Hello,

We mould toys and assemble our own circuit boards, and we want to add a small camera quadcopter with ducted rotors to our range. It is for beginners who fly in living rooms and calm gardens and want 720p film on their phone. We plan on 200,000 a year.

It has to go in a gift box, so keep the craft within 200 mm wide, 160 mm long and 50 mm high, and under 150 g ready to fly. It should hover for 12 minutes on 3.7 V lithium, drawing 28 W or less, in air up to 40 °C. Indoors there is no satellite signal, yet it should hold its place over a floor while it films. The user must be able to turn the camera in flight from level to straight down.

Beginners bump into things. A wall, a curtain or a palm laid lightly on top must not meet a blade, and we would like a child's finger kept out as well. A flat landing at 1 m/s on a hard floor must do no harm.

It has to work with our existing 2.4 GHz handset. A spent battery must come out by hand, without tools, and charge from an ordinary USB-C lead within 5 hours.

Our toolroom builds tools with one slide at most, and final assembly is by hand, so please use no more than 40 screws. We aim at 24 US dollars for craft and battery at our gate, without the handset.

Could you send us a design that we can tool from?

Regards,
Head of product development

## Design

**How large a rotor the box and the motor allow**

I start from 135 g, which leaves some room under the 150 g limit. That is 1.32 N, or 0.33 N a rotor. Two ducts in line have to fit in 160 mm with the fuselage between the pairs. Ducts of 78 mm would just fit: 158 long and about 195 wide. A larger rotor needs less power for the same lift, but its torque grows with its diameter, and torque is what a small motor lacks.

With a 70 mm duct and a 61 mm propeller, I reckon on 2.6 mN m at 16,000 rpm in hover. A 1104 outrunner gives 3 mN m continuously and 4.8 at its peak. Full throttle at 21,900 rpm would take 2.6 × (21.9/16)² = 4.9 mN m, just past that peak, so the controller stops at 21,700 rpm, which takes 4.8. A 69 mm propeller in the larger duct would want 5.4 and the next motor size. I keep 70 mm.

Shaft power in hover is 4 × 2.6 mN m × 1,676 rad/s = 17 W. The 28 W allowed therefore asks 62 % of motors and electronics together. Twelve minutes at 28 W is 5.6 Wh. A 1,500 mAh cell holds 5.55 Wh and falls short even when drained flat. One of 1,800 mAh holds 6.7 Wh and weighs 33 g. At 15 C it gives 27 A, against 20 A at full throttle, where the controller caps it. Without that cap a full charge would drive 26 A for an instant.

**One frame, and what touches the floor first**

Four separate ducts would make smaller tools, but they would need screws at every joint, and the rotor axes would depend on those joints. Motors, propellers and boards already take most of the 40 screws. So ducts, struts, motor pedestals and deck are one ABS moulding, parted along the struts and pulled straight up with no slide. Two ribs a side bridge the 2 mm between the front and rear ducts, and beams under chest and tail tie left to right. Nylon would be tougher, but it moves with damp, and this piece locates everything.

Each pedestal hangs on three struts about 3 mm deep. Two are about 2.6 mm wide and the inner one 5.4 mm, because three motor leads run in a groove under it. A foot under each motor meets the floor first. At 1 m/s the craft carries ½ × 0.135 × 1² = 68 mJ, and over 4 mm of travel its weight adds 1.32 × 4 = 5. I estimate 2.4 N/mm at a foot, so 4 mm of travel at four feet takes 4 × ½ × 2.4 × 4² = 77 mJ. After those 4 mm two skids on the fuselage touch down and spare the struts.

**Guarding the blades**

The duct guards the sides. Above it sits a domed nylon cage with nine spokes and two rings, 5 mm clear of the propeller hub. Openings small enough to stop a child's finger would need many more bars in the intake, and lift is the figure I trust least. I chose air, and the finger requirement suffers for it. That can't stand: the cage needs closer, stiffer bars that also stop a hard push, and each duct a grille below that leaves the struts free to bend. The gaps have to be worked out, and both cost lift. The cages snap on with four hooks each, so they use no screws.

The propellers are moulded in nylon, in two hands, since their tips run at up to 70 m/s and will hit things. Two screws hold each one, and two keys in the bell's vents take the torque. Air for the windings enters by windows in the pedestal's floor and leaves by notches in the propeller hub.

**Tilting the camera**

A servo in line with the tilt axis needs no gears, but housing and servo together are 16.6 + 14 = 30.6 mm wide before any wall, and the camera ends up off centre. A crank and rod would be in the open, where a crash bends them. I put a bought 2 g servo behind the camera and drive it through three small gears hidden in the right arm: 17 teeth, 17 and 22. For 90° at the camera the servo turns 90 × 22/17 = 116° of its 180.

Gear play would show as a shaking picture. A torsion spring pushes the camera one way with 1 to 3 mN m, against 8 mN m continuous from the drive. Pinion and wheel are nylon; the idler between them is acetal, so that unlike plastics rub. The camera's lead leaves through the hollow left trunnion, where it twists instead of bending.

**Power, boards and leads**

The battery slides in from the tail, above the deck. A separate door would mean another moulding and a hinge. Instead the pack carries a ribbed spring grip whose barb drops in front of the frame's rear beam; I estimate a pinch of 5 to 8 N to free it. Chamfered upper corners let it in one way up only. The cell has 1 mm to swell. The USB-C socket is in the pack's front end, so it can only be charged outside the craft. At 0.5 A, 1.8 Ah takes 3.6 hours plus the taper at the end.

The 28 × 50.5 mm main board hangs under the deck on four silicone dampers, which keep rotor vibration from its inertial sensor. It faces down, so motor and battery leads can be soldered after it is screwed in. The video board lies in the nose, with a heat sink just behind a grille in the chin. A second camera looks down through the belly. It has its own processor, so the craft can hold position while the first one films. Smaller leads end in keyed plugs.

**Shells and order of assembly**

Canopy and belly cover are ABS with 1 mm walls, and the same four screws clamp both to the frame. The canopy's tool has a slide for the nose light's window, the pack tray's has one for the gap in the grip, and I draw the other mouldings for straight pull.

Motors go on first, then the main board, the closed camera pod, the nose boards, belly cover and canopy. Propellers, cages and the battery come last. To change a propeller, one unhooks the cage with a fingernail and undoes two screws. A child can do the first too, so the hooks must yield only to a screwdriver; how its tip reaches them has to be worked out together with the closer bars. Four screws open the fuselage. The pack is welded shut and is replaced whole.

**Against the brief**

- Size: met, 179 × 142 × 44 mm.
- Mass under 150 g: to be checked with the new guards. Without them I estimate 135 g with wires, so they may add less than 15 g.
- 3.7 V lithium: met, one cell.
- 28 W and 12 minutes: to be tested with guards on. They use 84 % of the cell's charge. At 150 g, motors and electronics must reach 62 × (150/135)^1.5 = 73 %, and more for the lift that the guards cost, which is much to ask of motors this small. If they fall short, guards and shells must lose mass, or propellers and ducts be reshaped as under lift.
- Lift: to be tested first. I count on 1.8 times the weight at full throttle, but a more cautious estimate gives only 116 g, and then it would not fly. If the test, with guards on, agrees, the 78 mm ducts and 69 mm propellers alone won't do: on the same power they lift 116 × (69/61)^(2/3) = 126 g. Nor will stronger motors: full throttle already draws 20 A × 3.7 V = 74 W, and hover may take 28. Propellers and ducts must then be reshaped, and tested again, until the craft hovers on 28 W.
- 40 °C: to be tested. I estimate 70 °C on the main board in hover, against 85 for its sensors. Lasting full throttle on a hot day would take the inertial sensor past that limit; short bursts should not. So the controller reads the sensor's own thermometer and eases the throttle toward hover from 80 °C. The cell lies just above this board, so its temperature must be measured too, against its maker's limit.
- Holding its place indoors, 720p film and the handset's link: to be tested. The Wi-Fi module's solder pads must be settled with its supplier, and I still need your handset's radio protocol from you.
- Camera from level to straight down: met.
- Wall: met, the ducts stand outside the blades. Curtain and light palm: to be tested, since cloth or skin can sag between the spokes. A hard push on a cage still reaches the blades.
- Child's finger: missed. It passes between the spokes, and the ducts are open below.
- Landing at 1 m/s: to be tested with guards on. At 150 g it brings ½ × 0.15 × 1² = 75 mJ, and the weight adds 1.47 × 4 = 6: 81 in all, more than the 77 at the feet. The skids then take the rest, as in harder landings, where the sharpest corners of the deck come close to ABS's yield. These corners need larger radii, and their stress has to be worked out at 150 g.
- Battery out by hand: met by layout, the pinch to be tested.
- Charging within 5 hours: about 4, to be tested.
- One slide a tool: met.
- 40 screws: met, with 36.
- 200,000 a year: not worked out. It takes 800,000 cages and 400,000 propellers of each hand, so cavities and cycle times have to be settled with your toolroom.
- 24 dollars: not costed, which must be done from quotes before tooling. The single frame moulding, snap-on cages, shared body screws, single cell and bought servo serve it.

Three ratings hold only by limits in the controller. At 21,900 rpm the rotors would ask 4.9 mN m of motors that peak at 4.8, and the battery connector has two 10 A blades a pole, so 20 A at full throttle uses it fully and the 26 A instant would exceed it, as it would the motors' 5 A each. The controller therefore caps the pack at 20 A and each motor at 5 A and 4.8 mN m, at some cost in climb. It allows more than the continuous 3 mN m only in short bursts, whose length the motors' heat test sets. Hover at 150 g takes 2.6 × 150/135 = 2.9 mN m, which leaves about 4 % for the lift that the guards cost; past 3 mN m the craft needs the next motor size. So the motors' heat must be tested with guards on, and the connector's at 20 A, which its blades may not share evenly.

The model that follows doesn't yet have the closer cages, the grilles, the new hooks or the deck's larger radii. These, the lift test and the costing hold up its release for tooling. The controller's limits are settings, and no craft flies before they are in.

design.py (build123d, millimetres) builds the pieces and their assembly, and ends with product, the parts list, where each made piece names the folder of its shop programs. Its other words: bodies: what moves as one, the first standing still; joins: how the copies of a body hold; joints: a tree, each at 0 in the pose drawn; after: joints that move first; holds_by: the pair that keeps a setting, or hand, or load; flexible: thin and springy; stops: copies that meet at the end of a range; couples: gears, screws, belts and cables; followers: pushed along until they touch; springs: their two ends; cables: drawn only; order: each copy with the way it comes from, and how far; show: about six seconds of the product at work; comes_out: pulls right out; limbs: a latch, tab or flap that bends as part of its piece; yearly: how many are made in a year; spec: the ratings, loads, sizes and flows of such a product; drives: what moves each axis; tools: tool points with their payload; balances: it walks, flies, swims or balances. Part 1 of 3:

FILE: design.py
"""Ducted camera quadcopter. The nose points to -y; the craft's left side is +x."""

import functools
import math

from build123d import *


WALL, DRAFT = 1.0, 1.0
SHUT_OFF = 3  # the lean of edges along which a mould's halves shut on each other
INSIDE_R, ROOT_R = WALL / 2, 0.3  # radii between walls and at the roots of long ribs
SIDES = (-1, 1)
PILOT, CLEAR, BOSS = 1.1, 1.6, 3.2  # for 1.4 screws
BODY_PILOT, BODY_CLEAR, BODY_BOSS, BODY_HEAD = 1.35, 2.0, 3.5, 3.6  # for 1.7 screws

# Rotors: x, y, the bearing of the inner strut, the hand (1: anticlockwise from above)
FRONT_X, REAR_X, ROTOR_Y, TOE = 54.3, 52.5, 36, 3.5
ROTORS = {
    "front left": (FRONT_X, -ROTOR_Y, 180 - TOE, -1),
    "front right": (-FRONT_X, -ROTOR_Y, TOE, 1),
    "rear right": (-REAR_X, ROTOR_Y, -TOE, -1),
    "rear left": (REAR_X, ROTOR_Y, 180 + TOE, 1),
}
BLADE_BEARINGS = (130, 315, 250, 155)  # where the propellers stand

# Ducts
DUCT_R, BORE_R, DUCT_FOOT, DECK = 35, 33, 9.3, 17
SHOULDER, THROAT = 16.6, 11.3  # heights of the widest and of the narrowest ring
STRUT_LINE = [(6.8, 6.4), (20, 7.1), (33.6, 12.2)]  # radius and height of a strut's back
STRUT_DEPTH, STRUT_W, LEAD_STRUT_W, GROOVE_W = 3.2, 2.6, 5.4, 2.7
STRUT_ANGLES, STRUT_WAIST, STRUT_FLARE = (0, 120, 240), (11.5, 26), (1.1, 2.2)  # a strut is straight between these radii, and widens so much to the pedestal and to the duct
KNEE = [(26, 8.8), (31, 11.6), (33.2, 16)]  # the blend from the inner strut's back up the bore
DUCT_TIE_Y, DUCT_TIES, DUCT_TIE_T = 2.6, (49.9, 56.9), 1.4  # ribs between a front and a rear duct
LEAD_D, PINCH_R = 0.8, (13, 25)  # motor leads, and the ribs that pinch them in their groove
PEDESTAL_R, PEDESTAL_FOOT, PEDESTAL_TOP, SEAT, SEAT_FLOOR = 7.4, 2.8, 7.5, 6.3, 1.5
MOTOR_BOLT_R, PROP_BOLT_R = 3.3, 4  # motor base: 3 x M1.4 on a 6.6 circle; bell: 2 x M1.4 at 8 centres
MOTOR_BOLTS, NEST_R, NEST_D, NEST_H = (60, 180, 300), 5.2, 5.1, 0.8  # bosses between the three lobes of the motor's base
AIR_WINDOW_R, AIR_WINDOW_ANGLE = (4.85, 6.1), 56  # cooling air enters through the pedestal's floor
AERIAL_R, AERIAL_Z, AERIAL_ARC, AERIAL_CLIPS = 35.15, 13.9, (217, 247), (228, 243)  # the radio's aerial on the rear left duct

# Cages
SPOKES, SPOKE, RING, SPLAYED_D, NODE_D = 9, (1.15, 1.55), (1.3, 1.65), 1.5, 2.0  # bars: wide, deep
SPOKE_ANGLES = [(k + 0.5) * 360 / SPOKES for k in range(SPOKES)]
HUB_RING_R, MID_RING_R, RIM_R, RIM_W = 6.7, 22.5, 33.75, 1.4
DOME = [(6.7, 8.8), (18, 7.8), (28.5, 6.0), (33.25, 0.7)]  # radius and height over the duct
SPLAY = 30  # half the rim's gap beside the fuselage
FOOT_W, FOOT_H, SPUR_W, SPUR_L = 3, 2.8, 1, 1.4
HOOK_ANGLES, HOOK_W, HOOK_T, HOOK_BARB, HOOK_PLAY, HOOK_NOSE = (72, 150, 210, 288), 2.6, 0.65, 0.55, 0.2, 1.3
STAPLE_R, SLOT_R, SLOT_BACK_R, STAPLE_H = 32, 32.8, 34.1, 3.4  # the staples on a duct's bore that the hooks catch under

# Motors and propellers, heights over the motor's seat
BELL_R, BELL_FOOT, BELL_TOP, SHAFT_D = 6.7, 1.6, 8.3, 1.5
BEARINGS_Z = (0.6, 4.3)
HUB_R, HUB_SKIRT, HUB_H, HUB_SCREW_Z = 7.5, 1.4, 5.4, 3.6  # heights over the bell's top
BELL_VENTS, BELL_VENT_D, HUB_KEY = (30, 150, 210, 330), 2.6, (0.8, 2.4, 0.8)  # two keys of the hub enter the bell's vents: thick, wide, deep
HUB_VENT_W, HUB_VENT_TOP, HUB_VENT_R = 5, 1.6, 1  # notches between the blades fling the motor's cooling air out
HUB_WALL, HUB_WEB = 1.5, 2.4  # over the bell, the hub's ring carries the blades' pull across these notches
BLADES, BLADE_EDGE = 3, 0.72
# radius, chord, angle, thickness, sweep, height
BLADE = [(5.5, 7.6, 36, 1.2, 0, 2), (12, 12, 27, 1.1, 0.4, 2), (18, 14.5, 21, 1.0, 0.5, 1.8), (24, 13.5, 16.5, 0.9, 0, 1.5), (28.1, 9.8, 14, 0.85, -0.9, 1.3), (30.2, 4.4, 13, 0.8, -1.8, 1.1)]

# Canopy. Rows: y, half width at the waist, half width at the shoulder, height of the roof's edge
TAIL, CHEST, NOSE = 41.5, -43, -52.2
WAIST, CROWN, BEVEL = 24, 0.4, 0.8
CABIN = [(43, 17.8, 16.1, 35.2), (25, 19.0, 16.7, 37.5), (8, 19.6, 17.0, 39.2), (-10, 19.9, 17.2, 40.5), (-31, 19.6, 16.8, 42.0), (-54, 19.1, 16.0, 43.7)]
# Skirt rows: y, half width and height of the crease, half width at the deck
SKIRT = [(43, 17.85, 25.7, 18.0), (25, 19.15, 25.0, 19.3), (8, 19.85, 24.3, 20.05), (-8.7, 20.2, 24.0, 20.5), (-22.6, 20.95, 18.4, 21.3), (-54, 17.7, 34.6, 18.05)]
FLARE = [(18.2, 31), (20.1, 24), (22.3, 18), (20.4, 15), (19.4, 10)]  # where the skirt swells to the rear duct
CHIN, CHIN_PLAN = [(CHEST - 0.2, 25.4), (NOSE, 29.5)], [(17.2, -51), (18.25, -41)]
NOSE_LEAN = 3
NOSE_BEVEL = [(17.35, -52.0, 32.4), (15.5, -51.5, 42.8), (16.4, -49.0, 42.8)]
JAW_BEVEL = [(13.6, NOSE, 29.5), (17.5, NOSE, 32.1), (18.6, -47.4, 27.6)]
TAIL_BEVEL = [(14.9, TAIL, 35.6), (17.3, TAIL, 29.5), (16.5, 37, 35.3)]
SEAM, SEAM_W, SEAM_DEPTH = [(-8.7, 24.0), (-20.0, 41.0)], 0.8, 0.18
SCOOP, SCOOP_FLOOR = [(5.3, -4.4), (10.2, 25)], 38.3
SLOTS, SLOT_PITCH, SLOT_W, SLOT_Y = 8, 3, 1.4, (36, 39.5)
PANEL, PANEL_T, LEDGE = [(13.6, 30.5), (16.8, 32.5), (15.0, 42.2)], 1.2, 0.8  # half outline: x, z
DIAMOND = (2.0, 2.4, 0.13)  # pitch across, pitch upward, height
BODY_SCREWS = [(s * x, y) for x, y in ((15.1, -38.2), (17.9, 20)) for s in SIDES]
SPACER_D, SPACER_TOP, RIB_T = 4, 26.5, 0.9  # the front screws pass through posts of the frame, so that the canopy's bosses are short
PILOT_DEPTH, CORING = 5.4, 15.2
GRILLE_SLOTS, GRILLE_W, GRILLE_Y = 7, 1.6, (-48.3, -40.3)  # the video board's air enters under the chin

# Centre of the frame
DECK_UNDER, BAY_FLOOR, BAY_W, BAY_END, BAY_RAIL = 15.8, 20.2, 15.1, -22, 23.5
GUIDE_W, GUIDE_Y = 14.88, (-14, -8)  # the rails close in to 0.1 of play before the blades meet their socket
MOUTH_W, MOUTH_TOP, MOUTH_LEAD, MOUTH_SPLAY = 15.2, 34.1, 0.55, 0.8
POD_W, POD_ROOF, POD_HATCH, END_WALL, JACK_FLANGE = 12.4, 23, -27.9, 2.2, 0.9
TIE_T, KEEPER_TOP = 1.6, 17.6  # the beams between left and right ducts; the pack's latch catches on the rear one
SKID_FOOT, SKID_W, BOW_SKID_Y = 4, 12, -31.5  # in a hard landing the fuselage comes down on two skids before the struts yield
POST_FOOT, POST_TOP, PACK_STOP = 17.6, 35.5, (13.9, -23.5)
BOSS_FEET, LOCATORS_Y = (SPACER_TOP, SPACER_TOP, DECK, DECK), (-12, 4)
DAMPERS = [(s * 10.7, y) for y in (-3.5, 26.5) for s in SIDES]
DAMPER_BORE, DAMPER_WAIST, DAMPER_D, DAMPER_FLANGE = 3, 4, 5.2, 0.8
EARS, EAR_T = [(s * 10.2, -20.4) for s in SIDES], 1.5

# Belly cover
BELLY_FOOT, BELLY_SEAT, BELLY_LUG = 11, 14.7, 12.8
BELLY_W, KEEL_W, BOW_W, BOW, BELLY_STEP = 17.25, 13, 18.4, -41.15, -22.5
FLOW_AT, FLOW_SIZE, FLOW_SEAT, BARO_AT = (0, -18), 6.5, 10.7, (-9.5, 12)
BUTTON_AT, BUTTON_D, BUTTON_RING_D, BUTTON_RING_H = (0, 33), 6, 9.4, 1
BUTTON_GAP, SWITCH_TRAVEL, SWITCH_H = 0.3, 0.25, 2.5
BUTTON_TRAVEL = BUTTON_GAP + SWITCH_TRAVEL
VENT_ROWS, VENT_PITCH = (3, 23), 3
FOAM_SIZE, FOAM_T, FOAM_SEAT = 5, 2, 13.45
RIB_X, RIB_Y = 7.5, (17.5, 28)

# Camera pod, about the tilt axis
TILT_Y, TILT_Z = -55.6, 17.3
CAM_W, CAM_R, CAM_CORNER, CAM_FACE, BROW = 8.3, 7.5, 3.2, 8.3, 4
MODULE_SEAT, MODULE_SIZE, MODULE_T = 4.9, 8, 3.2  # the camera module
FACE_W, FACE_H, FACE_CORNER, LENS_D = 13.2, 11.4, 3.5, 5.4
TRIM_W, TRIM_T = 1.15, 1.15  # the least that fills
CAM_SCREWS, CAM_SCREW_SEAT = [(5.7, -3), (-5.7, 3)], 1.2
TRUNNION_D, TRUNNION_FLATS, JOURNAL_D, LEAD_BORE = 3.6, 2.6, 2.5, 1.7
CHEEK_R, CHEEK_FLAT_R, CHEEK_IN, CHEEK_OUT, CHEEK_CAP = 6.7, 4, 8.6, 14.2, 0.35
JOURNAL_END = CHEEK_OUT - WALL - 0.6  # short of its seat's floor, to leave room for the gate's vestige
ARM_IN, ARM_OUT, ARM_H = 9.1, 12.2, 5.2
MODULE, WHEEL_TEETH, PINION_TEETH, GEAR_W, GEAR_IN, IDLER_PIN = 0.4, 22, 17, 1.7, 9.25, 2
THINNING, PRESS = 0.04, 0.03  # off each tooth; of wheel and pinion on their flats
PINION_W, IDLER_SHOULDER_R = 1.4, 1.4  # pinion and idler are narrower than the wheel, so that their gates' vestiges pass the cheek
IDLER_Y = MODULE * (WHEEL_TEETH + PINION_TEETH) / 2
SERVO_Y = IDLER_Y + MODULE * PINION_TEETH
SERVO_L, SERVO_W, SERVO_H, SERVO_NOSE, SERVO_TOP, SPLINE_D, SPLINE_FLATS = 16, 8.2, 14, 4, 8.2, 3, 2.2
BOX_FRONT, BOX_BACK = SERVO_Y - SERVO_NOSE - 1.1, SERVO_Y - SERVO_NOSE + SERVO_L + 1.1
BOX_SCREW = (BOX_BACK + 1.3, -3.3)
BOX_MOUTH, DOWEL = ((BOX_FRONT + 0.95, BOX_BACK - 0.95), 4.25), 1.2  # both mouths of the servo box: ends, half height; a cheek has a dowel in each corner
LINTEL = (0.6, 1.0)  # the ledge over the box's front: deep, high
# A torsion spring lifts the camera against the servo, so that all play lies on one side: 1 N mm when level, 3 when down
SPRING_WIRE, SPRING_R, SPRING_PITCH, SPRING_X, SPRING_BEND_R, SPRING_PRELOAD = 0.3, 3.4, 0.33, 8.85, 0.6, 45
SPRING_TURNS, SPRING_LEGS, SPRING_LEG_RISE, SPRING_HOLE = 3, (2.5, 9), 4, 0.6  # the short leg stays through the housing's wall wherever the coils slide
SPRING_HOOK_ANGLE = math.degrees(math.atan(SPRING_BEND_R / SPRING_R))

# Battery pack
PACK_W, PACK_FRONT, PACK_BACK, PACK_FOOT, PACK_SPLIT, PACK_TOP = 14.9, -21.8, 43.7, 20.3, 27.2, 33.8
PACK_NOSE, PACK_KEY, PACK_BACK_T = 1, 1.8, 1.25  # the lead-in; the chamfered upper corners pass the canopy's mouth one way up only
PACK_CORNER, PACK_BILGE = 1.5, 1  # radii of the upright corners and of the lower ones, which stay full enough to meet that key
# The grip is a spring clip: a pinch of 5 to 8 N lifts the barb on its lower jaw, and the same fingers pull
GRIP_W, GRIP_END, UPPER_JAW, LOWER_JAW, GRIP_RIBS = 5, 53, (23, 24.6), (17.7, 18.9), (46, 48, 50)
LATCH_T, LATCH_TIP, BARB, LATCH_SWING = 1.2, 38.3, 0.8, 5.2
CELL, CELL_Y, TAPE_T, PAD_CORNER, PACK_SKIN = (27, 56, 10), -13.8, 0.5, 1, 1.0  # 1.0 is left over the cell for it to swell
BULKHEAD_T, BULKHEAD_TOP, TAB_W, TAB_T = 1.15, 31.5, 5, 0.2
JACK_W, JACK_H, JACK_Z, JACK_PITCH, BLADE_L, JACK_EAR = 11, 4.8, 24.7, 2, 3.6, 1.1  # five-blade battery connector: plus, plus, spare, minus, minus
USB_SIZE, USB_Z, LAMP_AT = (8.94, 3.26, 5), 29.4, (11.5, 28.45)  # USB Type-C receptacle, mouth 8.34 x 2.56; the charge lamp: x, z

# Boards. Main board: chips face down, small parts also up. Light and protection boards: parts face forward.
MAIN_SIZE, MAIN_Y, MAIN_TOP = (28, 50.5, 1.0), 12.75, POST_FOOT - DAMPER_FLANGE
POST_END = MAIN_TOP - MAIN_SIZE[2] - DAMPER_FLANGE
PHASE_X, PHASE_Y, PHASE_PITCH = 11.6, (3.4, 33.8), 2.1
SUPPLY_X, SUPPLY_Y, MAIN_SOCKET_X = 2.1, -9.5, 8.7
VIDEO_SIZE, VIDEO_Y, VIDEO_Z, VIDEO_SCREW_X = (26, 18.6, 0.8), -35.7, 30.7, 10.7
VIDEO_SOCKETS, LIGHT_SOCKET = [(x, -29.8) for x in (-7.9, 0.5, 8.4)], (0, -41.4)
LIGHT_SIZE, LIGHT_Y, LIGHT_Z, LIGHT_PADS_X, LIGHT_PADS_Z = (26, 11, 1.0), -46.6, 36.5, 1.2, 40
GUARD_SIZE, GUARD_Y, TAB_X, TAB_Z = (27, 10.8, 0.8), -16.5, 9.3, 30.55
GUARD_Z, CELL_Z = 27, PACK_FOOT + PACK_SKIN + TAPE_T
RADIO_AERIAL, WIFI_SIZE = (12.4, 16), (15.4, 15.4, 2.4)
SINK_SIZE, SINK_Y, SINK_FINS = (14, 12, 4), -34.5, 5
SOCKET_DEPTH, SOCKET_H, PLUG_OUT = 4.25, 2.9, 2  # JST SH, 1.0 pitch

ALONG_X, ALONG_Y = Plane.YZ, Plane.XZ  # sketch planes; ALONG_Y counts toward the nose
STANDING = (Align.CENTER, Align.CENTER, Align.MIN)


# ---------------------------------------------------------------- features


def tan(degrees):
    return math.tan(math.radians(degrees))


def polar(r, degrees):
    return r * math.cos(math.radians(degrees)), r * math.sin(math.radians(degrees))


def both_sides(half):
    """A closed outline from its half at +x."""
    return [*half, *((-x, y) for x, y in reversed(half))]


def outline(points, plane, r=0):
    with BuildSketch(plane) as sketch:
        Polygon(*points, align=None)
        if r:
            fillet(sketch.vertices(), r)
    return sketch.sketch.face()


def prism(points, start, end, plane=Plane.XY, draft=DRAFT, r=0):
    """An outline drawn from start to end along the plane's normal; it narrows by the draft, or widens if that is negative."""
    foot = Plane(plane.offset(start).origin, z_dir=plane.z_dir * math.copysign(1, end - start))
    with BuildPart() as p:
        extrude(outline(points, plane.offset(start), r), abs(end - start), dir=foot.z_dir)
    solid = p.part.solid()
    return solid.draft([f for f in solid.faces() if abs(f.normal_at().dot(foot.z_dir)) < 0.5], foot, draft) if draft else solid


def block(u, v, start, end, plane=Plane.XY, draft=DRAFT, r=0):
    (u0, u1), (v0, v1) = sorted(u), sorted(v)
    return prism([(u0, v0), (u1, v0), (u1, v1), (u0, v1)], start, end, plane, draft, r)


def peg(at, d, start, end, plane=Plane.XY, draft=DRAFT):
    """A round boss or core pin, d across at its start."""
    foot = Plane(plane.from_local_coords((*at, start)), z_dir=plane.z_dir * math.copysign(1, end - start))
    length = abs(end - start)
    with BuildPart(foot) as p:
        if draft:
            Cone(d / 2, d / 2 - length * tan(draft), length, align=STANDING)
        else:
            Cylinder(d / 2, length, align=STANDING)
    return p.part


def turned(points):
    """A profile of radii and heights, revolved about z."""
    with BuildPart() as p:
        revolve(outline(points, Plane.XZ), Axis.Z)
    return p.part


def creases(part, above):
    """The sharp edges over a height."""
    edges = [e for e in part.edges() if e.center().Z > above]
    normals = [[f.normal_at(e @ 0.5) for f in part.faces() if e in f.edges()] for e in edges]
    return [e for e, pair in zip(edges, normals) if pair[0].get_angle(pair[-1]) > 20]


def span(half):
    return -half, half


def around(centre, size):
    return centre - size / 2, centre + size / 2


# ---------------------------------------------------------------- frame


def strut_plan(width, plane):
    """A strut from above, blended into the pedestal and the duct."""
    with BuildSketch(plane) as sketch:
        with BuildLine():
            sides = []
            for s in SIDES:
                waist = Line(*((r, s * width / 2) for r in STRUT_WAIST))
                inner = TangentArc(waist @ 0, (5, s * (width / 2 + STRUT_FLARE[0])), tangent=(-1, 0))
                outer = TangentArc(waist @ 1, (BORE_R + 0.7, s * (width / 2 + STRUT_FLARE[1])), tangent=(1, 0))
                sides.append((inner @ 1, outer @ 1))
            for a, b in zip(*sides):
                Line(a, b)
        make_face()
    return sketch.sketch.face()


def strut(width, knee=False):
    top = STRUT_LINE[-1][1]
    with BuildPart() as p:
        with BuildSketch(Plane.XZ):
            with BuildLine():
                back = ThreePointArc(*STRUT_LINE)
                belly = ThreePointArc(*((r, z - STRUT_DEPTH) for r, z in STRUT_LINE[:2]), (STRUT_LINE[-1][0], DUCT_FOOT + 0.05))
                Line(back @ 0, belly @ 0)
                Line(back @ 1, belly @ 1)
            make_face()
        revolve(axis=Axis.Z)
        extrude(strut_plan(width + 0.2, Plane.XY.offset(top)), -top, taper=DRAFT, mode=Mode.INTERSECT)
        if knee:
            with BuildPart() as blend:
                with BuildSketch(Plane.XZ):
                    with BuildLine():
                        face = ThreePointArc(*KNEE)
                        Polyline(face @ 1, (BORE_R + 0.4, KNEE[-1][1]), (BORE_R + 0.4, top - 1), face @ 0 - (0, 1), face @ 0)
                    make_face()
                revolve(axis=Axis.Z)
                extrude(strut_plan(width - 0.1, Plane.XY.offset(KNEE[0][1] - 1)), DECK - KNEE[0][1] + 1, taper=DRAFT, mode=Mode.INTERSECT)
    return p.part


def lead_groove():
    with BuildPart() as p:
        with BuildSketch(Plane.XZ):
            with BuildLine():
                roof = ThreePointArc(*((r, z - WALL) for r, z in STRUT_LINE))
                Polyline(roof @ 1, (DUCT_R + 0.4, 12.3), (DUCT_R + 0.4, 2), (5, 2), (5, STRUT_LINE[0][1] - WALL), roof @ 0)
            make_face()
        extrude(amount=GROOVE_W / 2, both=True)
        add([peg((r, s * (1.45 * LEAD_D + 0.5)), 1, 0, 13, draft=0) for r in PINCH_R for s in SIDES], mode=Mode.SUBTRACT)
    return p.part


def hook_slot():
    """Room for a cage's hook to spring back in, behind its staple, which has a lead-in."""
    low = DECK - STAPLE_H - HOOK_PLAY - HOOK_NOSE - 0.2
    side = [(SLOT_R, low), (SLOT_BACK_R - 0.1, low), (SLOT_BACK_R, low + 0.9), (SLOT_BACK_R + 0.03, DECK + 0.5), (SLOT_R - 0.8, DECK + 0.5), (SLOT_R - 0.04, DECK - 0.4)]
    return prism(side, -2, 2, ALONG_Y, draft=0) & block((30, 36), span(HOOK_W / 2 + 0.15), low, DECK + 0.5, draft=-0.5)


def air_window():
    inner, outer = AIR_WINDOW_R
    with BuildPart() as p:
        with BuildSketch(Plane.XY.offset(SEAT - SEAT_FLOOR - 0.1)):
            SlotArc(CenterArc((0, 0), (inner + outer) / 2, -AIR_WINDOW_ANGLE / 2, AIR_WINDOW_ANGLE, mode=Mode.PRIVATE), outer - inner)
        extrude(amount=SEAT_FLOOR + 0.2)
    return p.part


@functools.cache
def duct():
    """One duct with its struts and motor pedestal; the strut along +x carries the leads."""
    with BuildPart() as p:
        with BuildSketch(Plane.XZ):
            with BuildLine():
                skin = ThreePointArc((DUCT_R - 0.8, DUCT_FOOT), (DUCT_R - 0.25, 13), (DUCT_R, SHOULDER))
                Polyline(skin @ 1, (DUCT_R - 0.3, DECK), (BORE_R + 0.1, DECK), (BORE_R - 0.05, THROAT), (BORE_R + 0.05, DUCT_FOOT), skin @ 0)
            make_face()
        revolve(axis=Axis.Z)
        # Pedestal: a cup for the motor above, a skirt round the screw heads below, a foot in the middle
        under, inner = SEAT - SEAT_FLOOR, PEDESTAL_R - WALL
        add(turned([(0, 0), (1.3, 0), (1.65, 0.4), (1.85, under), (inner - 0.15, under), (inner - 0.1, PEDESTAL_FOOT), (PEDESTAL_R - 0.15, PEDESTAL_FOOT), (PEDESTAL_R, SEAT - 0.5),
                    (PEDESTAL_R - 0.05, PEDESTAL_TOP - 0.3), (PEDESTAL_R - 0.3, PEDESTAL_TOP), (inner, PEDESTAL_TOP), (inner - 0.1, SEAT), (0.85, SEAT), (0.7, 1.2), (0, 1.2)]))
        add(strut(LEAD_STRUT_W, knee=True))
        add([strut(STRUT_W).rotate(Axis.Z, a) for a in STRUT_ANGLES[1:]])
        # Bosses that centre and clock the motor's base, windows for its cooling air
        nest = turned([(0, SEAT - 0.1), (NEST_D / 2, SEAT - 0.1), (NEST_D / 2, SEAT + NEST_H - 0.3), (NEST_D / 2 - 0.3, SEAT + NEST_H), (0, SEAT + NEST_H)])
        add([nest.moved(Pos(*polar(NEST_R, a))) & peg((0, 0), 2 * inner + 0.4, 0, DECK, draft=0) for a in STRUT_ANGLES])
        add([air_window().rotate(Axis.Z, a) for a in MOTOR_BOLTS], mode=Mode.SUBTRACT)
        # Groove and slot for the motor's leads
        add(lead_groove(), mode=Mode.SUBTRACT)
        add(block((4.3, inner - 0.35), span(GROOVE_W / 2), SEAT + NEST_H + 0.1, 4, draft=0), mode=Mode.SUBTRACT)
        add([peg(polar(MOTOR_BOLT_R, a), CLEAR, under - 0.1, SEAT + 0.1, draft=0) for a in MOTOR_BOLTS], mode=Mode.SUBTRACT)
        # Staples for the cage's hooks
        staple = lambda: block((STAPLE_R, BORE_R + 0.5), span(HOOK_W / 2 + 1.15), DECK - STAPLE_H, DECK, draft=0.5)
        add([staple().rotate(Axis.Z, a) for a in HOOK_ANGLES])
        add([hook_slot().rotate(Axis.Z, a) for a in HOOK_ANGLES], mode=Mode.SUBTRACT)
    return p.part


def rotor_place(name, z=0.0):
    x, y, bearing, _ = ROTORS[name]
    return Location((x, y, z), (0, 0, bearing))


def chin_line(y):
    (y0, z0), (y1, z1) = CHIN
    return z0 + (y - y0) * (z1 - z0) / (y1 - y0)


def aerial_clip():
    """Open below."""
    r, low, roof = AERIAL_R + 0.27, AERIAL_Z - 1, AERIAL_Z + 0.35
    return prism([(DUCT_R - 0.6, roof), (r, roof), (r, low + 0.4), (r + 0.3, low), (r + 0.95, low), (r + 1, roof + 1), (DUCT_R - 0.6, roof + 1.6)], -1, 1, ALONG_Y, draft=0)


def make_frame():
    sill = both_sides([(20.4, CHEST + 0.3), (20.4, -30), (23.2, -21.5), (20.7, -8.7), (20.0, 8), (20.0, 12), (21.4, 14.9), (22.6, 15.7), (23.8, 15.5), (26.6, 13.6), (19.4, 30), (18.6, TAIL)])
    bores = [peg((x, y), 2 * BORE_R + 2, 0, DECK + 1, draft=0) for x, y, _, _ in ROTORS.values()]
    bay_back, under_bay, lip = TAIL - 2.3, BAY_FLOOR - WALL, NOSE + 2.5
    with BuildPart() as p:
        # Deck, with its edge tucked under and blended into the rear ducts
        add(prism(sill, SHOULDER, DECK, draft=0))
        add(prism(sill, SHOULDER, DECK_UNDER, draft=45))
        add(bores, mode=Mode.SUBTRACT)
        add([duct().moved(rotor_place(name)) for name in ROTORS])
        # Two ribs a side tie the front duct to the rear one; clips for the radio's aerial
        add([block(around(s * x, DUCT_TIE_T), span(DUCT_TIE_Y), SHOULDER, DUCT_FOOT + 0.3).cut(*bores) for x in DUCT_TIES for s in SIDES])
        add([aerial_clip().rotate(Axis.Z, a).moved(Pos(REAR_X, ROTOR_Y)) for a in AERIAL_CLIPS])
        # Battery bay: a raised floor with rails, over the main board
        add(block(span(BAY_W + 1.1), (BAY_END - WALL, bay_back + WALL), DECK, BAY_RAIL, draft=0.5))
        lane = both_sides([(GUIDE_W, BAY_END), (GUIDE_W, GUIDE_Y[0]), (BAY_W, GUIDE_Y[1]), (BAY_W, TAIL + 2)])
        add(prism(lane, BAY_FLOOR, BAY_RAIL + 1, draft=-DRAFT), mode=Mode.SUBTRACT)
        add(prism([(bay_back + 0.3, BAY_FLOOR), (TAIL, BAY_FLOOR), (TAIL, BAY_FLOOR - 1.4)], *span(BAY_W), ALONG_X, draft=0), mode=Mode.SUBTRACT)
        # Hood over the tilt drive, the end wall that carries the battery plug and two stops for the pack
        add(block(span(POD_W + 1.15), (CHEST + 0.7, BAY_END - 0.5), DECK, POD_ROOF + WALL))
        add(block(span(JACK_W / 2 + 2), (BAY_END - END_WALL, BAY_END), BAY_FLOOR, JACK_Z + JACK_H / 2, draft=0))
        add([peg((s * PACK_STOP[0], PACK_STOP[1]), 3.1, DECK, POST_TOP, draft=0.5) for s in SIDES])
        # Chest and chin, which close the canopy's nose from below
        front = [(CHEST + 0.3, DECK), (CHEST + 2.4, DECK), (CHEST + 2.0, chin_line(CHEST) + 1.4), (CHEST, chin_line(CHEST) + 1.4), (lip, chin_line(lip) + 1.1), (lip, chin_line(lip)), CHIN[0]]
        add((prism(front, -20, 20, ALONG_X, draft=0) & prism(both_sides(CHIN_PLAN), DECK, 32)).cut(*facets(JAW_BEVEL)))
        # Beams under the chest and the tail tie the ducts of a pair together
        add(block(span(20.4), (CHEST + 0.1, CHEST + 0.1 + TIE_T), SHOULDER, BELLY_FOOT, draft=0.5))
        # The rear one runs down into a skid; posts take the front body screws up to the canopy
        skid = both_sides([(SKID_W / 2, SKID_FOOT), (SKID_W / 2 + 5, DUCT_FOOT + 0.1), (20, DUCT_FOOT + 0.1), (20, SHOULDER)])
        add(prism(skid, -TAIL, TIE_T - TAIL, ALONG_Y, draft=0) & block(span(19.2), (TAIL - TIE_T, TAIL), SHOULDER, 0, draft=0.5))
        add([peg(at, SPACER_D + 0.2, DECK, SPACER_TOP, draft=0.5) for at in BODY_SCREWS[:2]])
        # Slotted posts for the light board, posts for the video board
        edge, light = LIGHT_SIZE[0] / 2, LIGHT_Y - LIGHT_SIZE[2] / 2
        add([block((s * (edge - 1.2), s * (edge + 1.4)), around(light, 3.4), chin_line(light) - 1, POST_TOP) - under_canopy(0.5) for s in SIDES])
        add(block(span(edge + 0.2), around(light, LIGHT_SIZE[2] + 0.2), LIGHT_Z - LIGHT_SIZE[1] / 2, LIGHT_Z, draft=-0.5), mode=Mode.SUBTRACT)
        add([peg((s * VIDEO_SCREW_X, VIDEO_Y), BOSS + 0.2, POD_ROOF + WALL, VIDEO_Z) for s in SIDES])
        add([peg((s * VIDEO_SCREW_X, VIDEO_Y), PILOT + 0.04, VIDEO_Z, VIDEO_Z - 4.6, draft=0.5) for s in SIDES], mode=Mode.SUBTRACT)
        # Rooms underneath, the hatch for the leads and the notch for the battery plug
        add(block(span(BAY_W + 0.1), (BAY_END - 0.1, bay_back), DECK_UNDER - 1, under_bay), mode=Mode.SUBTRACT)
        add(block(span(POD_W + 0.2), (CHEST - 2, BAY_END - WALL), BELLY_FOOT - 1, POD_ROOF, draft=0.8) - block(span(JACK_W / 2 + 2), (BAY_END - END_WALL, BAY_END), BAY_FLOOR, 30, draft=0), mode=Mode.SUBTRACT)
        add(block(span(POD_W + 0.05), (BAY_END - 3, BAY_END + 1), DECK_UNDER - 1, under_bay), mode=Mode.SUBTRACT)
        add(block(span(POD_W - 0.3), (POD_HATCH, BAY_END - END_WALL), POD_ROOF - 1, POD_ROOF + 2, draft=0), mode=Mode.SUBTRACT)
        add(block(span(JACK_W / 2 - 0.9), (BAY_END - 3, BAY_END + 1), JACK_Z - JACK_H / 2, JACK_Z + JACK_H, draft=-0.5), mode=Mode.SUBTRACT)
        add(block(span(JACK_W / 2 + 0.1), (BAY_END - JACK_FLANGE - 0.1, BAY_END + 1), JACK_Z - JACK_H / 2, JACK_Z + JACK_H, draft=-0.5), mode=Mode.SUBTRACT)
        add(block(span(SUPPLY_X + 1.1), (BAY_END - 3, BAY_END + 0.6), under_bay - 1, JACK_Z, draft=-0.5), mode=Mode.SUBTRACT)
        # Bosses for the pod's ears; posts that pass through the main board's dampers, so that the screws seat on them
        add([peg(at, BOSS + 0.1, under_bay + 0.1, POST_FOOT) for at in EARS])
        add([peg(at, DAMPER_WAIST + 0.4, under_bay + 0.1, POST_FOOT) for at in DAMPERS])
        add([peg(at, DAMPER_BORE, POST_FOOT, POST_END, draft=0.5) for at in DAMPERS])
        add([peg(at, PILOT, POST_END, BAY_FLOOR, draft=0) for at in DAMPERS + EARS], mode=Mode.SUBTRACT)
        add([peg(at, BODY_CLEAR - 0.1, top, DECK_UNDER - 1, draft=-0.5) for at, top in zip(BODY_SCREWS, BOSS_FEET)], mode=Mode.SUBTRACT)
        # Grille under the chin; in the hood, ribs that bear on the pod's arms and centre them
        add([block(around((k - (GRILLE_SLOTS - 1) / 2) * SLOT_PITCH, GRILLE_W), GRILLE_Y, CHIN[0][1], VIDEO_Z, draft=-DRAFT) for k in range(GRILLE_SLOTS)], mode=Mode.SUBTRACT)
        arm_top, flank = TILT_Z + ARM_H, ARM_OUT + 0.05
        saddle = [(ARM_IN + 0.5, POD_ROOF + 0.1), (ARM_IN + 0.55, arm_top), (flank - 0.02, arm_top), (flank, DECK + 2), (POD_W + 0.3, DECK + 0.5), (POD_W + 0.3, POD_ROOF + 0.1)]
        add([prism([(s * x, z) for x, z in saddle], -CHEST - 2, -CHEST - 3, ALONG_Y, draft=0) for s in SIDES])
        # Ribs that locate the canopy; lips that locate the belly cover and hold it lightly until it is screwed
        add([block((s * 17.7, s * 18.7), LOCATORS_Y, DECK, DECK + 1.2, draft=3) for s in SIDES])
        grip = [(BELLY_W - 0.03, DECK_UNDER + 0.1), (BELLY_W - 0.03, DECK_UNDER - 0.7), (BELLY_W + 0.35, DECK_UNDER - 1.3), (BELLY_W + 0.95, DECK_UNDER - 1.3), (BELLY_W + 1, DECK_UNDER + 0.1)]
        add([prism([(s * x, z) for x, z in grip], *(-y for y in LOCATORS_Y), ALONG_Y, draft=0) for s in SIDES])
        # Way for the pack's latch, and its keeper with a ramp on the rear beam
        slit = GRIP_W + 0.4
        add(block(span(slit), (LATCH_TIP - 0.7, TAIL + 1), DECK, BAY_FLOOR + 1, draft=-0.5), mode=Mode.SUBTRACT)
        add(block(span(slit), (LATCH_TIP - 0.7, TAIL - TIE_T), DECK_UNDER - 1, DECK, draft=0), mode=Mode.SUBTRACT)
        add(prism([(TAIL - TIE_T, SHOULDER), (TAIL, SHOULDER), (TAIL, DECK), (TAIL - TIE_T + 0.7, KEEPER_TOP), (TAIL - TIE_T, KEEPER_TOP)], *span(slit + 0.5), ALONG_X, draft=0))
    return p.part


# ---------------------------------------------------------------- canopy


@functools.cache
def cabin(inset=0.0, r=0.0):
    """The fuselage's flanks and crowned roof, less inset all round; the shoulders are bevelled, or rounded by r."""
    with BuildPart() as p:
        for y, waist, shoulder, top in CABIN:
            with BuildSketch(ALONG_Y.offset(-y)) as section:
                with BuildLine():
                    foot = waist + (waist - shoulder) * (WAIST - 14) / (top - BEVEL - WAIST)
                    side = [(foot - inset, 14), (shoulder - inset, top - BEVEL - 0.5 * inset), (shoulder - BEVEL - 0.5 * inset, top - inset)]
                    if r:
                        side[1:] = [(side[1][0] - 0.05, side[2][1])]
                    left = [(-x, z) for x, z in side]
                    Polyline(*reversed(left), *side)
                    ThreePointArc(side[-1], (0, top + CROWN - inset), left[-1])
                make_face()
                if r:
                    fillet(section.vertices().sort_by(Axis.Y)[-2:], r)
        loft()
    return p.part


def ends(inset=0.0, nose_inset=0.0, r=0.0):
    """What lies between the tail and the leaning nose, with their bevelled corners."""
    nose, tail = NOSE + nose_inset, TAIL - inset
    lean = lambda z: nose + (z - CHIN[1][1]) * tan(NOSE_LEAN)
    side = [(tail + 0.1, 13), (tail - 0.3, 34.5 - inset), (tail - 1.4, 35.9 - inset), (tail - 8, 46), (lean(43) + 4.5, 46), (lean(42.9), 42.9 - inset), (lean(CHIN[1][1] - 2), CHIN[1][1] - 2), (nose, 13)]
    plan = both_sides([(25, nose - 2), (25, tail - 7), (15.6 - inset, tail + 1.6)])
    return prism(side, -30, 30, ALONG_X, draft=0, r=r) & prism(plan, 13, 47, draft=1.5)


def facets(corners, inset=0.0, reach=6):
    """Cutters for a facet through three corners at +x and for its mirror image."""
    a, b, c = (Vector(p) for p in corners)
    normal = (b - a).cross(c - a)
    plane = Plane((a + b + c) / 3, x_dir=b - a, z_dir=normal if normal.X > 0 else -normal)
    cutter = block(span(2 * reach), span(reach), -inset, 4, plane, draft=0)
    return [cutter, cutter.mirror(Plane.YZ)]


def scoop(grow=0.0):
    (x0, y0), (x1, y1) = SCOOP
    with BuildPart() as p:
        loft([outline(both_sides([(x0 + out, y0 - out), (x1 + out, y1 + out)]), Plane.XY.offset(SCOOP_FLOOR - grow + rise), 1.2 + 0.3 * out) for rise, out in ((0, 0.4 * grow), (4, 4.2 + 0.4 * grow))])
    return p.part


@functools.cache
def canopy_room(inset, r=0.0):
    """The hollow of the canopy, for a wall of that thickness; r rounds its corners."""
    plan = both_sides([(foot - inset + 0.03, y) for y, _, _, foot in reversed(SKIRT[:3] + [(-8.7, 0, 0, 20.25), (-22.6, 0, 0, 20.9)] + SKIRT[5:])])
    with BuildPart() as p:
        add(cabin(inset, r))
        add(ends(inset, inset * (PANEL_T + WALL), 1.6 * r), mode=Mode.INTERSECT)
        if r:
            fillet([e for e in creases(p.part, DECK) if e.center().Y < CHEST], r)
        add(prism(plan, 14.5, 46), mode=Mode.INTERSECT)
        add([scoop(inset), *facets(TAIL_BEVEL, inset)], mode=Mode.SUBTRACT)
        if r:
            fillet([e for e in creases(p.part, DECK) if e.center().Y > CHEST], r)
    return p.part


def under_canopy(lift=0.0):
    """All that lies below the canopy's rim."""
    ahead = NOSE - 40
    rim = [(90, DECK + lift), (CHEST + 0.3 + lift, DECK + lift), (CHIN[0][0] + lift, CHIN[0][1] + lift), (NOSE - 1, chin_line(NOSE - 1) + lift), (ahead, chin_line(NOSE - 1) + lift)]
    return prism([*rim, (ahead, -30), (90, -30)], -70, 70, ALONG_X, draft=0)


def nose_plane():
    """The nose's face: x across, y upward as z is, the normal forward."""
    z = CHIN[1][1]
    return Plane((0, NOSE, z), x_dir=(1, 0, 0), z_dir=(0, -1, tan(NOSE_LEAN))).shift_origin((0, NOSE - z * tan(NOSE_LEAN), 0))


def panel_outline(inset=0.0):
    (x0, z0), (x1, z1), (x2, z2) = PANEL
    return both_sides([(x0 - 0.2 * inset, z0 + inset), (x1 - 1.1 * inset, z1 + 0.6 * inset), (x2 - 0.9 * inset, z2 - inset), (x2 / 2, z2 + 0.75 * CROWN - inset)])


def panel_window(reach):
    """The light panel's rebate and window, from reach in front of the nose."""
    with BuildPart() as p:
        for inset, depth in ((0, PANEL_T), (LEDGE, PANEL_T + WALL + 0.4)):
            extrude(outline(panel_outline(inset), nose_plane().offset(-depth)), depth + reach, dir=(0, -1, 0))
    return p.part


def bay_mouth():
    """It has a lead-in, except at its upper corners: these are filled to match the pack's key, and stop a pack that is upside down."""
    section = both_sides([(MOUTH_W + MOUTH_SPLAY, DECK - 1), (MOUTH_W, MOUTH_TOP)])
    lead, corner = TAIL - 0.3 - MOUTH_LEAD, MOUTH_W + MOUTH_TOP - PACK_KEY - 0.2
    keyed = prism(both_sides([(20, DECK - 3), (20, corner - 20), (10, corner - 10)]), 3 - TAIL, -TAIL - 1, ALONG_Y, draft=0)
    return (prism(section, 2.5 - TAIL, -lead, ALONG_Y, draft=0) + prism(section, -lead, -TAIL - 0.6, ALONG_Y, draft=-35)) & keyed


def make_canopy():
    with BuildPart() as skirt:
        loft([outline(both_sides([(foot + (foot - crease) / (z - DECK), DECK - 1), (crease, z)]), ALONG_Y.offset(-y)) for y, crease, z, foot in SKIRT], ruled=True)
    with BuildPart() as flare:
        for z, swell in ((DECK - 0.5, 1.0), (DECK + 3, 0.45), (WAIST, -0.15)):
            with BuildSketch(Plane.XY.offset(z)):
                with BuildLine():
                    flank = lambda y: 19.5 - (y - 10) * 0.06
                    edge = Spline(*((flank(y) - 0.1 + (x - flank(y)) * swell, y) for x, y in FLARE))
                    Polyline(edge @ 1, (16, FLARE[-1][1]), (16, FLARE[0][1]), edge @ 0)
                make_face()
        loft()
    (y0, z0), (y1, z1) = SEAM
    below_crease = [(y, z - 0.4) for y, _, z, _ in SKIRT]
    with BuildPart() as p:
        add(cabin())
        # Panel seam over the roof and down both flanks
        seam = prism([(y0 - SEAM_W / 2, z0), (y0 + SEAM_W / 2, z0), (y1 + SEAM_W / 2, z1 - 0.5), (y1 + SEAM_W / 2, z1 + 2), (y1 - SEAM_W / 2, z1 + 2), (y1 - SEAM_W / 2, z1 - 0.6)], -25, 25, ALONG_X, draft=0)
        add(seam - cabin(SEAM_DEPTH), mode=Mode.SUBTRACT)
        add(prism([*below_crease, (-60, 10), (50, 10)], -30, 30, ALONG_X, draft=0), mode=Mode.SUBTRACT)
        add([skirt.part, flare.part, flare.part.mirror(Plane.YZ)])
        add(ends(), mode=Mode.INTERSECT)
        for corners in (NOSE_BEVEL, JAW_BEVEL, TAIL_BEVEL):
            add(facets(corners), mode=Mode.SUBTRACT)
        add(scoop(), mode=Mode.SUBTRACT)
        add(canopy_room(WALL, INSIDE_R), mode=Mode.SUBTRACT)
        # Screw bosses, cored up to the skin so that it doesn't sink, and a post over the battery plug
        inside = [peg(at, BODY_BOSS - 0.2, foot, 45, draft=-0.5) - peg(at, BODY_PILOT, foot, foot + CORING, draft=0.5) for at, foot in zip(BODY_SCREWS, BOSS_FEET)]
        inside += [block((x + math.copysign(1, x), 1.4 * x), around(y, RIB_T), SPACER_TOP + 0.3, 45, draft=-0.5) for x, y in BODY_SCREWS[:2]]
        inside += [block(span(1.5), around(BAY_END - 1.4, RIB_T), JACK_Z + JACK_H / 2 + 0.2, 45, draft=-0.5)]
        add([feature & canopy_room(WALL / 2) for feature in inside])
        # Two ribs with a ramp hold the pack down; they stand under the scoop's creases, where no sink shows
        (near, front), (far, back) = SCOOP
        foot = PACK_TOP + 0.2
        ramp = prism([(front - 1, 45), (front - 1, foot), (back - 5, foot), (back + 1, foot + 2.4), (back + 1, 45)], -20, 20, ALONG_X, draft=0)
        ribs = [prism([(s * (near - RIB_T / 2), front), (s * (near + RIB_T / 2), front), (s * (far + RIB_T / 2), back), (s * (far - RIB_T / 2), back)], foot, 45, draft=-0.5) & ramp for s in SIDES]
        add([rib & canopy_room(WALL / 2) for rib in ribs])
        fillet([e for e in p.edges(Select.NEW) if e.length > 2], ROOT_R)
        add(under_canopy(), mode=Mode.SUBTRACT)
        add([peg(at, BODY_PILOT + 0.06, foot, foot + PILOT_DEPTH, draft=0.5) for at, foot in zip(BODY_SCREWS, BOSS_FEET)], mode=Mode.SUBTRACT)
        # Mouth of the battery bay, with a lead-in
        add(bay_mouth(), mode=Mode.SUBTRACT)
        add(panel_window(2), mode=Mode.SUBTRACT)
        add([block(around((k - (SLOTS - 1) / 2) * SLOT_PITCH, SLOT_W), SLOT_Y, PACK_TOP + 0.5, 38, draft=-DRAFT, r=0.5) for k in range(SLOTS)], mode=Mode.SUBTRACT)
    return p.part


def make_light_panel():
    """Lies flat, its face up, x and y as on the nose."""
    across, up, height = DIAMOND
    field = outline(panel_outline(0.55), Plane.XY)
    corners = [(0.46 * across, 0), (0, 0.46 * up), (-0.46 * across, 0), (0, -0.46 * up)]
    spots = [((i + j % 2 / 2) * across, PANEL[0][1] + 1.7 + j * up / 2) for j in range(8) for i in range(-9, 9)]
    spots = [(x, y) for x, y in spots if all(field.is_inside((x + u, y + v, 0)) for u, v in corners)]
    with BuildPart() as diamond:
        loft([outline(corners, Plane.XY), outline([(u / 5, v / 5) for u, v in corners], Plane.XY.offset(height))])
    with BuildPart() as p:
        add(prism(panel_outline(0.12), -PANEL_T, -0.1, draft=0))
        with Locations(*((x, y, -0.1) for x, y in spots)):
            add(diamond.part)
    return p.part


# ---------------------------------------------------------------- belly


def hull(inset=0.0):
    """The belly cover's body, less inset from its sides and sole: a keel under the main board and a box under the tilt drive."""
    sole, rim, stern = BELLY_FOOT + inset, DECK_UNDER + inset, TAIL - TIE_T - 0.15
    section = both_sides([(KEEL_W - 0.4 * inset, sole), (BELLY_W - 0.05 - inset, DECK_UNDER - 0.8 + 0.45 * inset), (BELLY_W - inset, rim)])
    side = [(BELLY_STEP - 3, sole), (stern - 0.4 - inset, sole), (stern - 0.9 * inset, rim), (BELLY_STEP - 3, rim)]
    with BuildPart() as p:
        add(block(span(BOW_W - 0.93 * inset), (BOW + 0.93 * inset, BELLY_STEP - 0.93 * inset), rim, sole, draft=5, r=2.4 - inset))
        add(prism(section, -TAIL, -BELLY_STEP + 3, ALONG_Y, draft=0) & prism(side, -20, 20, ALONG_X, draft=0))
    return p.part


def belly_room():
    """The hollow of the belly cover, with rounded corners."""
    with BuildPart() as p:
        add(hull(WALL))
        fillet([e for e in p.edges() if e.center().Z < DECK_UNDER + WALL - 0.1], INSIDE_R)
    return p.part


def belly_notches():
    """For the camera pod, the radio's aerial and the motor leads."""
    notches = [block(span(POD_W), (CHEST, BOW + 6.5), BELLY_FOOT + WALL, DECK, draft=-SHUT_OFF)]
    notches.append(block((KEEL_W + 1, 20), around(RADIO_AERIAL[1] - 0.4, 1.4), BELLY_FOOT - 0.5, DECK, draft=-SHUT_OFF))
    for s in SIDES:
        notches.append(block((s * 15.6, s * 20), around(-PHASE_Y[1], 3.2), BELLY_FOOT - 0.5, DECK, draft=-SHUT_OFF))
        notches.append(block((s * (KEEL_W + 0.2), s * 20), around(PHASE_Y[1], 5.2), BELLY_FOOT - 0.5, DECK, draft=-SHUT_OFF))
    return notches


def bow_skid(inset=0.0):
    return block(span(SKID_W / 2 + 1 - inset), around(BOW_SKID_Y, 7 - 2 * inset), BELLY_FOOT + 0.5 + inset, SKID_FOOT + inset, draft=8, r=2.6 - inset)

def make_belly_cover():
    floor, lug = BELLY_FOOT + WALL, BODY_HEAD / 2 + 1.05
    with BuildPart() as p:
        add(hull())
        add(belly_room(), mode=Mode.SUBTRACT)
        # Screw lugs; the rear pair shows under the canopy's flare
        for at, foot in zip(BODY_SCREWS, (BELLY_FOOT, BELLY_FOOT, BELLY_LUG, BELLY_LUG)):
            add(turned([(0, foot), (lug - 0.35, foot), (lug - 0.06, foot + 0.4), (lug, DECK_UNDER), (0, DECK_UNDER)]).moved(Pos(*at)))
        add([peg(at, BODY_HEAD - 0.1, BELLY_SEAT, BELLY_FOOT - 1, draft=-0.5) for at in BODY_SCREWS], mode=Mode.SUBTRACT)
        add([peg(at, BODY_CLEAR, BELLY_SEAT, DECK_UNDER, draft=0) for at in BODY_SCREWS], mode=Mode.SUBTRACT)
        # Ribs that carry a thumb's push round the button
        ribs = [block(around(s * RIB_X, 1.05), (RIB_Y[0] - 0.5, TAIL), floor - 0.1, floor + 2.3) for s in SIDES]
        ribs += [block(span(BELLY_W), around(y, 1.05), floor - 0.1, floor + 1.6) for y in RIB_Y]
        add([rib & hull(WALL / 2) for rib in ribs])
        add(belly_notches(), mode=Mode.SUBTRACT)
        # Hollow skid under the tilt drive
        add(bow_skid())
        hollow = bow_skid(WALL)
        add(hollow.fillet(INSIDE_R, hollow.edges().group_by(Axis.Z)[0]), mode=Mode.SUBTRACT)
        # Pocket and window of the downward camera, ribs under the barometer's foam, button hole with its guard ring, vents
        add(block(*(around(v, FLOW_SIZE + 2.3) for v in FLOW_AT), floor - 0.1, FLOW_SEAT - WALL, draft=3, r=1))
        add(block(*(around(v, FLOW_SIZE + 0.1) for v in FLOW_AT), FLOW_SEAT, floor + 1, draft=-DRAFT), mode=Mode.SUBTRACT)
        add([block(around(BARO_AT[0] + k * 2, 1), around(BARO_AT[1], FOAM_SIZE), floor - 0.1, FOAM_SEAT) for k in (-1, 0, 1)])
        add(peg(FLOW_AT, 4.6, FLOW_SEAT + 0.1, FLOW_SEAT - WALL - 0.1, draft=-8), mode=Mode.SUBTRACT)
        r = BUTTON_RING_D / 2
        add(turned([(r - 0.3, BELLY_FOOT + 0.1), (r, BELLY_FOOT - BUTTON_RING_H), (r + 0.9, BELLY_FOOT - BUTTON_RING_H), (r + 1, BELLY_FOOT + 0.1)]).moved(Pos(*BUTTON_AT)))
        add(peg(BUTTON_AT, BUTTON_D + 0.3, floor + 0.1, BELLY_FOOT - 0.1, draft=0), mode=Mode.SUBTRACT)
        add([block(around(k * VENT_PITCH, 1.3), around(y, 7), BELLY_FOOT - 0.1, floor + 0.1, draft=0, r=0.6) for y in VENT_ROWS for k in range(-3, 4)], mode=Mode.SUBTRACT)
    return p.part


def make_power_button():
    """z = 0 is the belly's inner floor."""
    r, post = BUTTON_D / 2, MAIN_FACE - SWITCH_H - BUTTON_GAP - BELLY_FOOT - WALL
    return turned([(0, -1.3), (r - 0.2, -1.3), (r, -1.1), (r, 0), (r + 0.8, 0), (r + 0.8, 0.9), (r - 0.9, 0.9), (r - 1, -0.2), (0.85, -0.2), (0.75, post), (0, post)])


# ---------------------------------------------------------------- cage and propeller


def dome_line():
    """The centre line of a spoke, in the xz plane."""
    a, b, c, d = (Vector(r, 0, z) for r, z in DOME)
    crown = Edge.make_three_point_arc(a, b, c)
    return Wire([crown, Edge.make_tangent_arc(c, crown % 1, d)])


def dome_height(r):
    line, lo, hi = dome_line(), 0.0, 1.0
    for _ in range(30):
        lo, hi = ((lo + hi) / 2, hi) if (line @ ((lo + hi) / 2)).X < r else (lo, (lo + hi) / 2)
    return (line @ lo).Z


def bar(path, wide, deep):
    with BuildPart() as p:
        with BuildSketch(Plane(path @ 0, x_dir=(path % 0).cross(Vector(0, 0, 1)), z_dir=path % 0)):
            if wide == deep:
                Circle(wide / 2)
            else:
                Ellipse(wide / 2, deep / 2)
        sweep(path=path)
    return p.part


def spoke_foot():
    """The flare of a spoke into the rim, along +x."""
    line = dome_line()
    top = min((line @ (k / 200) for k in range(200)), key=lambda at: abs(at.Z - FOOT_H))
    with BuildPart() as p:
        for r, z, deep, wide in ((RIM_R - 0.25, 0.5, 1.7, FOOT_W), (DOME[-1][0] - 0.1, 1.4, 1.55, 0.6 * FOOT_W), (top.X, top.Z, 1.2, 0.8 * SPOKE[0])):
            with BuildSketch(Plane.XY.offset(z)):
                with Locations((r, 0)):
                    Ellipse(deep / 2, wide / 2)
        loft()
    return p.part


def spur():
    """Under a spoke."""
    face = BORE_R + 0.03
    side = [(STAPLE_R, FOOT_H), (STAPLE_R + 0.1, -SPUR_L), (face - 0.3, -SPUR_L), (face, 0.6 - SPUR_L), (face + 0.02, 0.6)]
    return prism(side, *span(SPUR_W / 2), ALONG_Y, draft=0)


def hook_taper():
    """What lies between a hook's flanks, which close in toward its tip.."""
    flank = [(HOOK_W / 2 + z * tan(SHUT_OFF), z) for z in (-6, 10)]
    return prism(both_sides(flank), STAPLE_R - 2, DUCT_R, ALONG_X, draft=0)


def make_cage():
    """z = 0 is the duct's top; the rim is open toward +x."""
    angles, line, mid = SPOKE_ANGLES, dome_line(), dome_height(MID_RING_R)
    short = Edge.make_three_point_arc(*((r, 0, dome_height(r)) for r in (HUB_RING_R, 15, MID_RING_R)))
    swing = [(MID_RING_R, angles[0]), (24, SPLAY - 4.7), (26.5, SPLAY - 1.2), (29.3, SPLAY), (31.4, SPLAY), (32.7, SPLAY), (DOME[-1][0], SPLAY)]
    with BuildPart() as p:
        with BuildSketch(Plane.XZ.rotated((0, 0, SPLAY - 1.8))):
            with BuildLine():
                crest = ThreePointArc((RIM_R - RIM_W / 2, 0.6), (RIM_R, 0.6 + RIM_W / 2), (RIM_R + RIM_W / 2, 0.6))
                Polyline(crest @ 1, (RIM_R + RIM_W / 2, 0), (RIM_R - RIM_W / 2, 0), crest @ 0)
            make_face()
        revolve(axis=Axis.Z, revolution_arc=360 - 2 * (SPLAY - 1.8))
        for r in (HUB_RING_R, MID_RING_R):
            with BuildSketch(Plane.XZ):
                with Locations((r, dome_height(r))):
                    Ellipse(RING[0] / 2, RING[1] / 2)
            revolve(axis=Axis.Z)
        with Locations(*((*polar(MID_RING_R, s * angles[0]), mid) for s in SIDES)):
            Sphere(NODE_D / 2)
        add([bar(line, *SPOKE).rotate(Axis.Z, a) for a in angles[1:-1]])
        # The two spokes beside the fuselage splay out to the rim's ends
        for s in SIDES:
            add(bar(short, *SPOKE).rotate(Axis.Z, s * angles[0]))
            add(bar(Edge.make_spline([Vector(*polar(r, s * a), dome_height(r)) for r, a in swing]), SPLAYED_D, SPLAYED_D))
        foot = spoke_foot()
        add([foot.rotate(Axis.Z, a) for a in angles[1:-1]])
        add([spur().rotate(Axis.Z, a) for a in (*angles[1:-1], SPLAY, -SPLAY)])
        # Hooks with a lead-in and a relieved heel; a fingernail pushes them back from inside the duct
        face, catch = SLOT_R + 0.05, -STAPLE_H - HOOK_PLAY
        hook = [(face + HOOK_T, 0.5), (face + HOOK_T, catch + 0.2), (face + HOOK_T - 0.35, catch - HOOK_NOSE), (face, catch - HOOK_NOSE), (face - HOOK_BARB, catch - 0.25), (face - HOOK_BARB, catch), (face, catch), (face, 0.5)]
        add([(prism(hook, *span(HOOK_W), ALONG_Y, draft=0) & hook_taper()).rotate(Axis.Z, a) for a in HOOK_ANGLES])
    return p.part


def blade_points(row, hand, beyond=0.0):
    """Trailing edge, middle and leading edge of a blade's camber line: y, z."""
    _, chord, angle, _, sweep_back, z = row
    dy, dz = polar(chord / 2, angle)
    camber = 0.04 * chord
    return [(hand * (sweep_back + t * dy), z + t * dz + camber * (1 - t * t)) for t in (-1 - beyond / dy, 0, 1 + beyond / dy)]


def hub_vents():
    notch = block((HUB_R - HUB_WALL - 0.7, HUB_R + 0.5), span(HUB_VENT_W / 2), -HUB_SKIRT - 0.1, HUB_VENT_TOP, draft=2)
    notch = notch.fillet(HUB_VENT_R, notch.edges().filter_by(Axis.X).group_by(Axis.Z)[-1])
    return [notch.rotate(Axis.Z, (k + 0.5) * 360 / BLADES) for k in range(BLADES)]


def propeller(hand):
    """z = 0 is the top of the motor's bell."""
    with BuildPart() as blade:
        for row in BLADE:
            with BuildSketch(ALONG_X.offset(row[0])):
                with BuildLine():
                    faces = [ThreePointArc(*((y, z + s * t / 2) for (y, z), t in zip(blade_points(row, hand), (BLADE_EDGE, row[3], BLADE_EDGE)))) for s in SIDES]
                    Line(faces[0] @ 0, faces[1] @ 0)
                    Line(faces[0] @ 1, faces[1] @ 1)
                make_face()
        loft()
    bolts = [(0, s * PROP_BOLT_R) for s in SIDES]
    with BuildPart() as p:
        add(turned([(0, -HUB_SKIRT), (HUB_R, -HUB_SKIRT), (HUB_R - 0.07, HUB_H - 0.3), (HUB_R - 0.35, HUB_H), (0, HUB_H)]))
        add([blade.part.rotate(Axis.Z, k * 360 / BLADES) for k in range(BLADES)])
        # The hub is a cup over the bell, with bosses for the shaft and two screws
        add(turned([(0, -2), (BELL_R + 0.15, -2), (BELL_R + 0.1, 0), (HUB_R - HUB_WALL, 0), (HUB_R - HUB_WALL - 0.1, HUB_H - 0.9), (0, HUB_H - 0.9)]), mode=Mode.SUBTRACT)
        # Webs join the screws' bosses to the ring
        add([block(span(HUB_WEB / 2), (s * PROP_BOLT_R, s * (BELL_R - 0.2)), 0, HUB_H - 0.5, draft=-DRAFT) for s in SIDES])
        add(hub_vents(), mode=Mode.SUBTRACT)
        add(peg((0, 0), 3.2, HUB_H - 0.5, 0))
        thick, wide, deep = HUB_KEY
        add([block(around(PROP_BOLT_R, thick), span(wide / 2), -deep, HUB_H - 0.5, draft=-0.5, r=0.3).rotate(Axis.Z, a) for a in BELL_VENTS[::2]])
        add([turned([(0, 0), (1.55, 0), (1.6, HUB_SCREW_Z - 1.2), (2.05, HUB_SCREW_Z - 0.7), (2.1, HUB_H - 0.5), (0, HUB_H - 0.5)]).moved(Pos(*at)) for at in bolts])
        add(turned([(0, -0.1), (SHAFT_D / 2 + 0.3, -0.1), (SHAFT_D / 2 + 0.02, 0.3), (SHAFT_D / 2 + 0.02, HUB_H + 0.1), (0, HUB_H + 0.1)]), mode=Mode.SUBTRACT)
        add([peg(at, CLEAR, -0.1, HUB_H, draft=0) for at in bolts], mode=Mode.SUBTRACT)
        add([peg(at, 2.7, HUB_SCREW_Z, HUB_H + 0.1, draft=-DRAFT) for at in bolts], mode=Mode.SUBTRACT)
    return p.part


def make_propeller_ccw():
    return propeller(1)


def make_propeller_cw():
    with BuildPart() as p:
        add(mirror(propeller(1), Plane.XZ, mode=Mode.PRIVATE))
    return p.part


# ---------------------------------------------------------------- motor, size 1104 with a three-hole base; z = 0 is its seat


def make_motor_base():
    low, high = BEARINGS_Z
    with BuildPart() as p:
        add(turned([(2, 0), (4.4, 0), (4.4, 1.5), (2.5, 1.5), (2.5, high + 2), (2, high + 2), (2, high), (1.6, high), (1.6, low + 2), (2, low + 2)]))
        add([peg(polar(MOTOR_BOLT_R, a), 1.4, 0, 1.5, draft=0) for a in MOTOR_BOLTS], mode=Mode.SUBTRACT)
        add([peg(polar(NEST_R, a), NEST_D + 0.1, 0, 1.5, draft=0) for a in STRUT_ANGLES], mode=Mode.SUBTRACT)
    return p.part
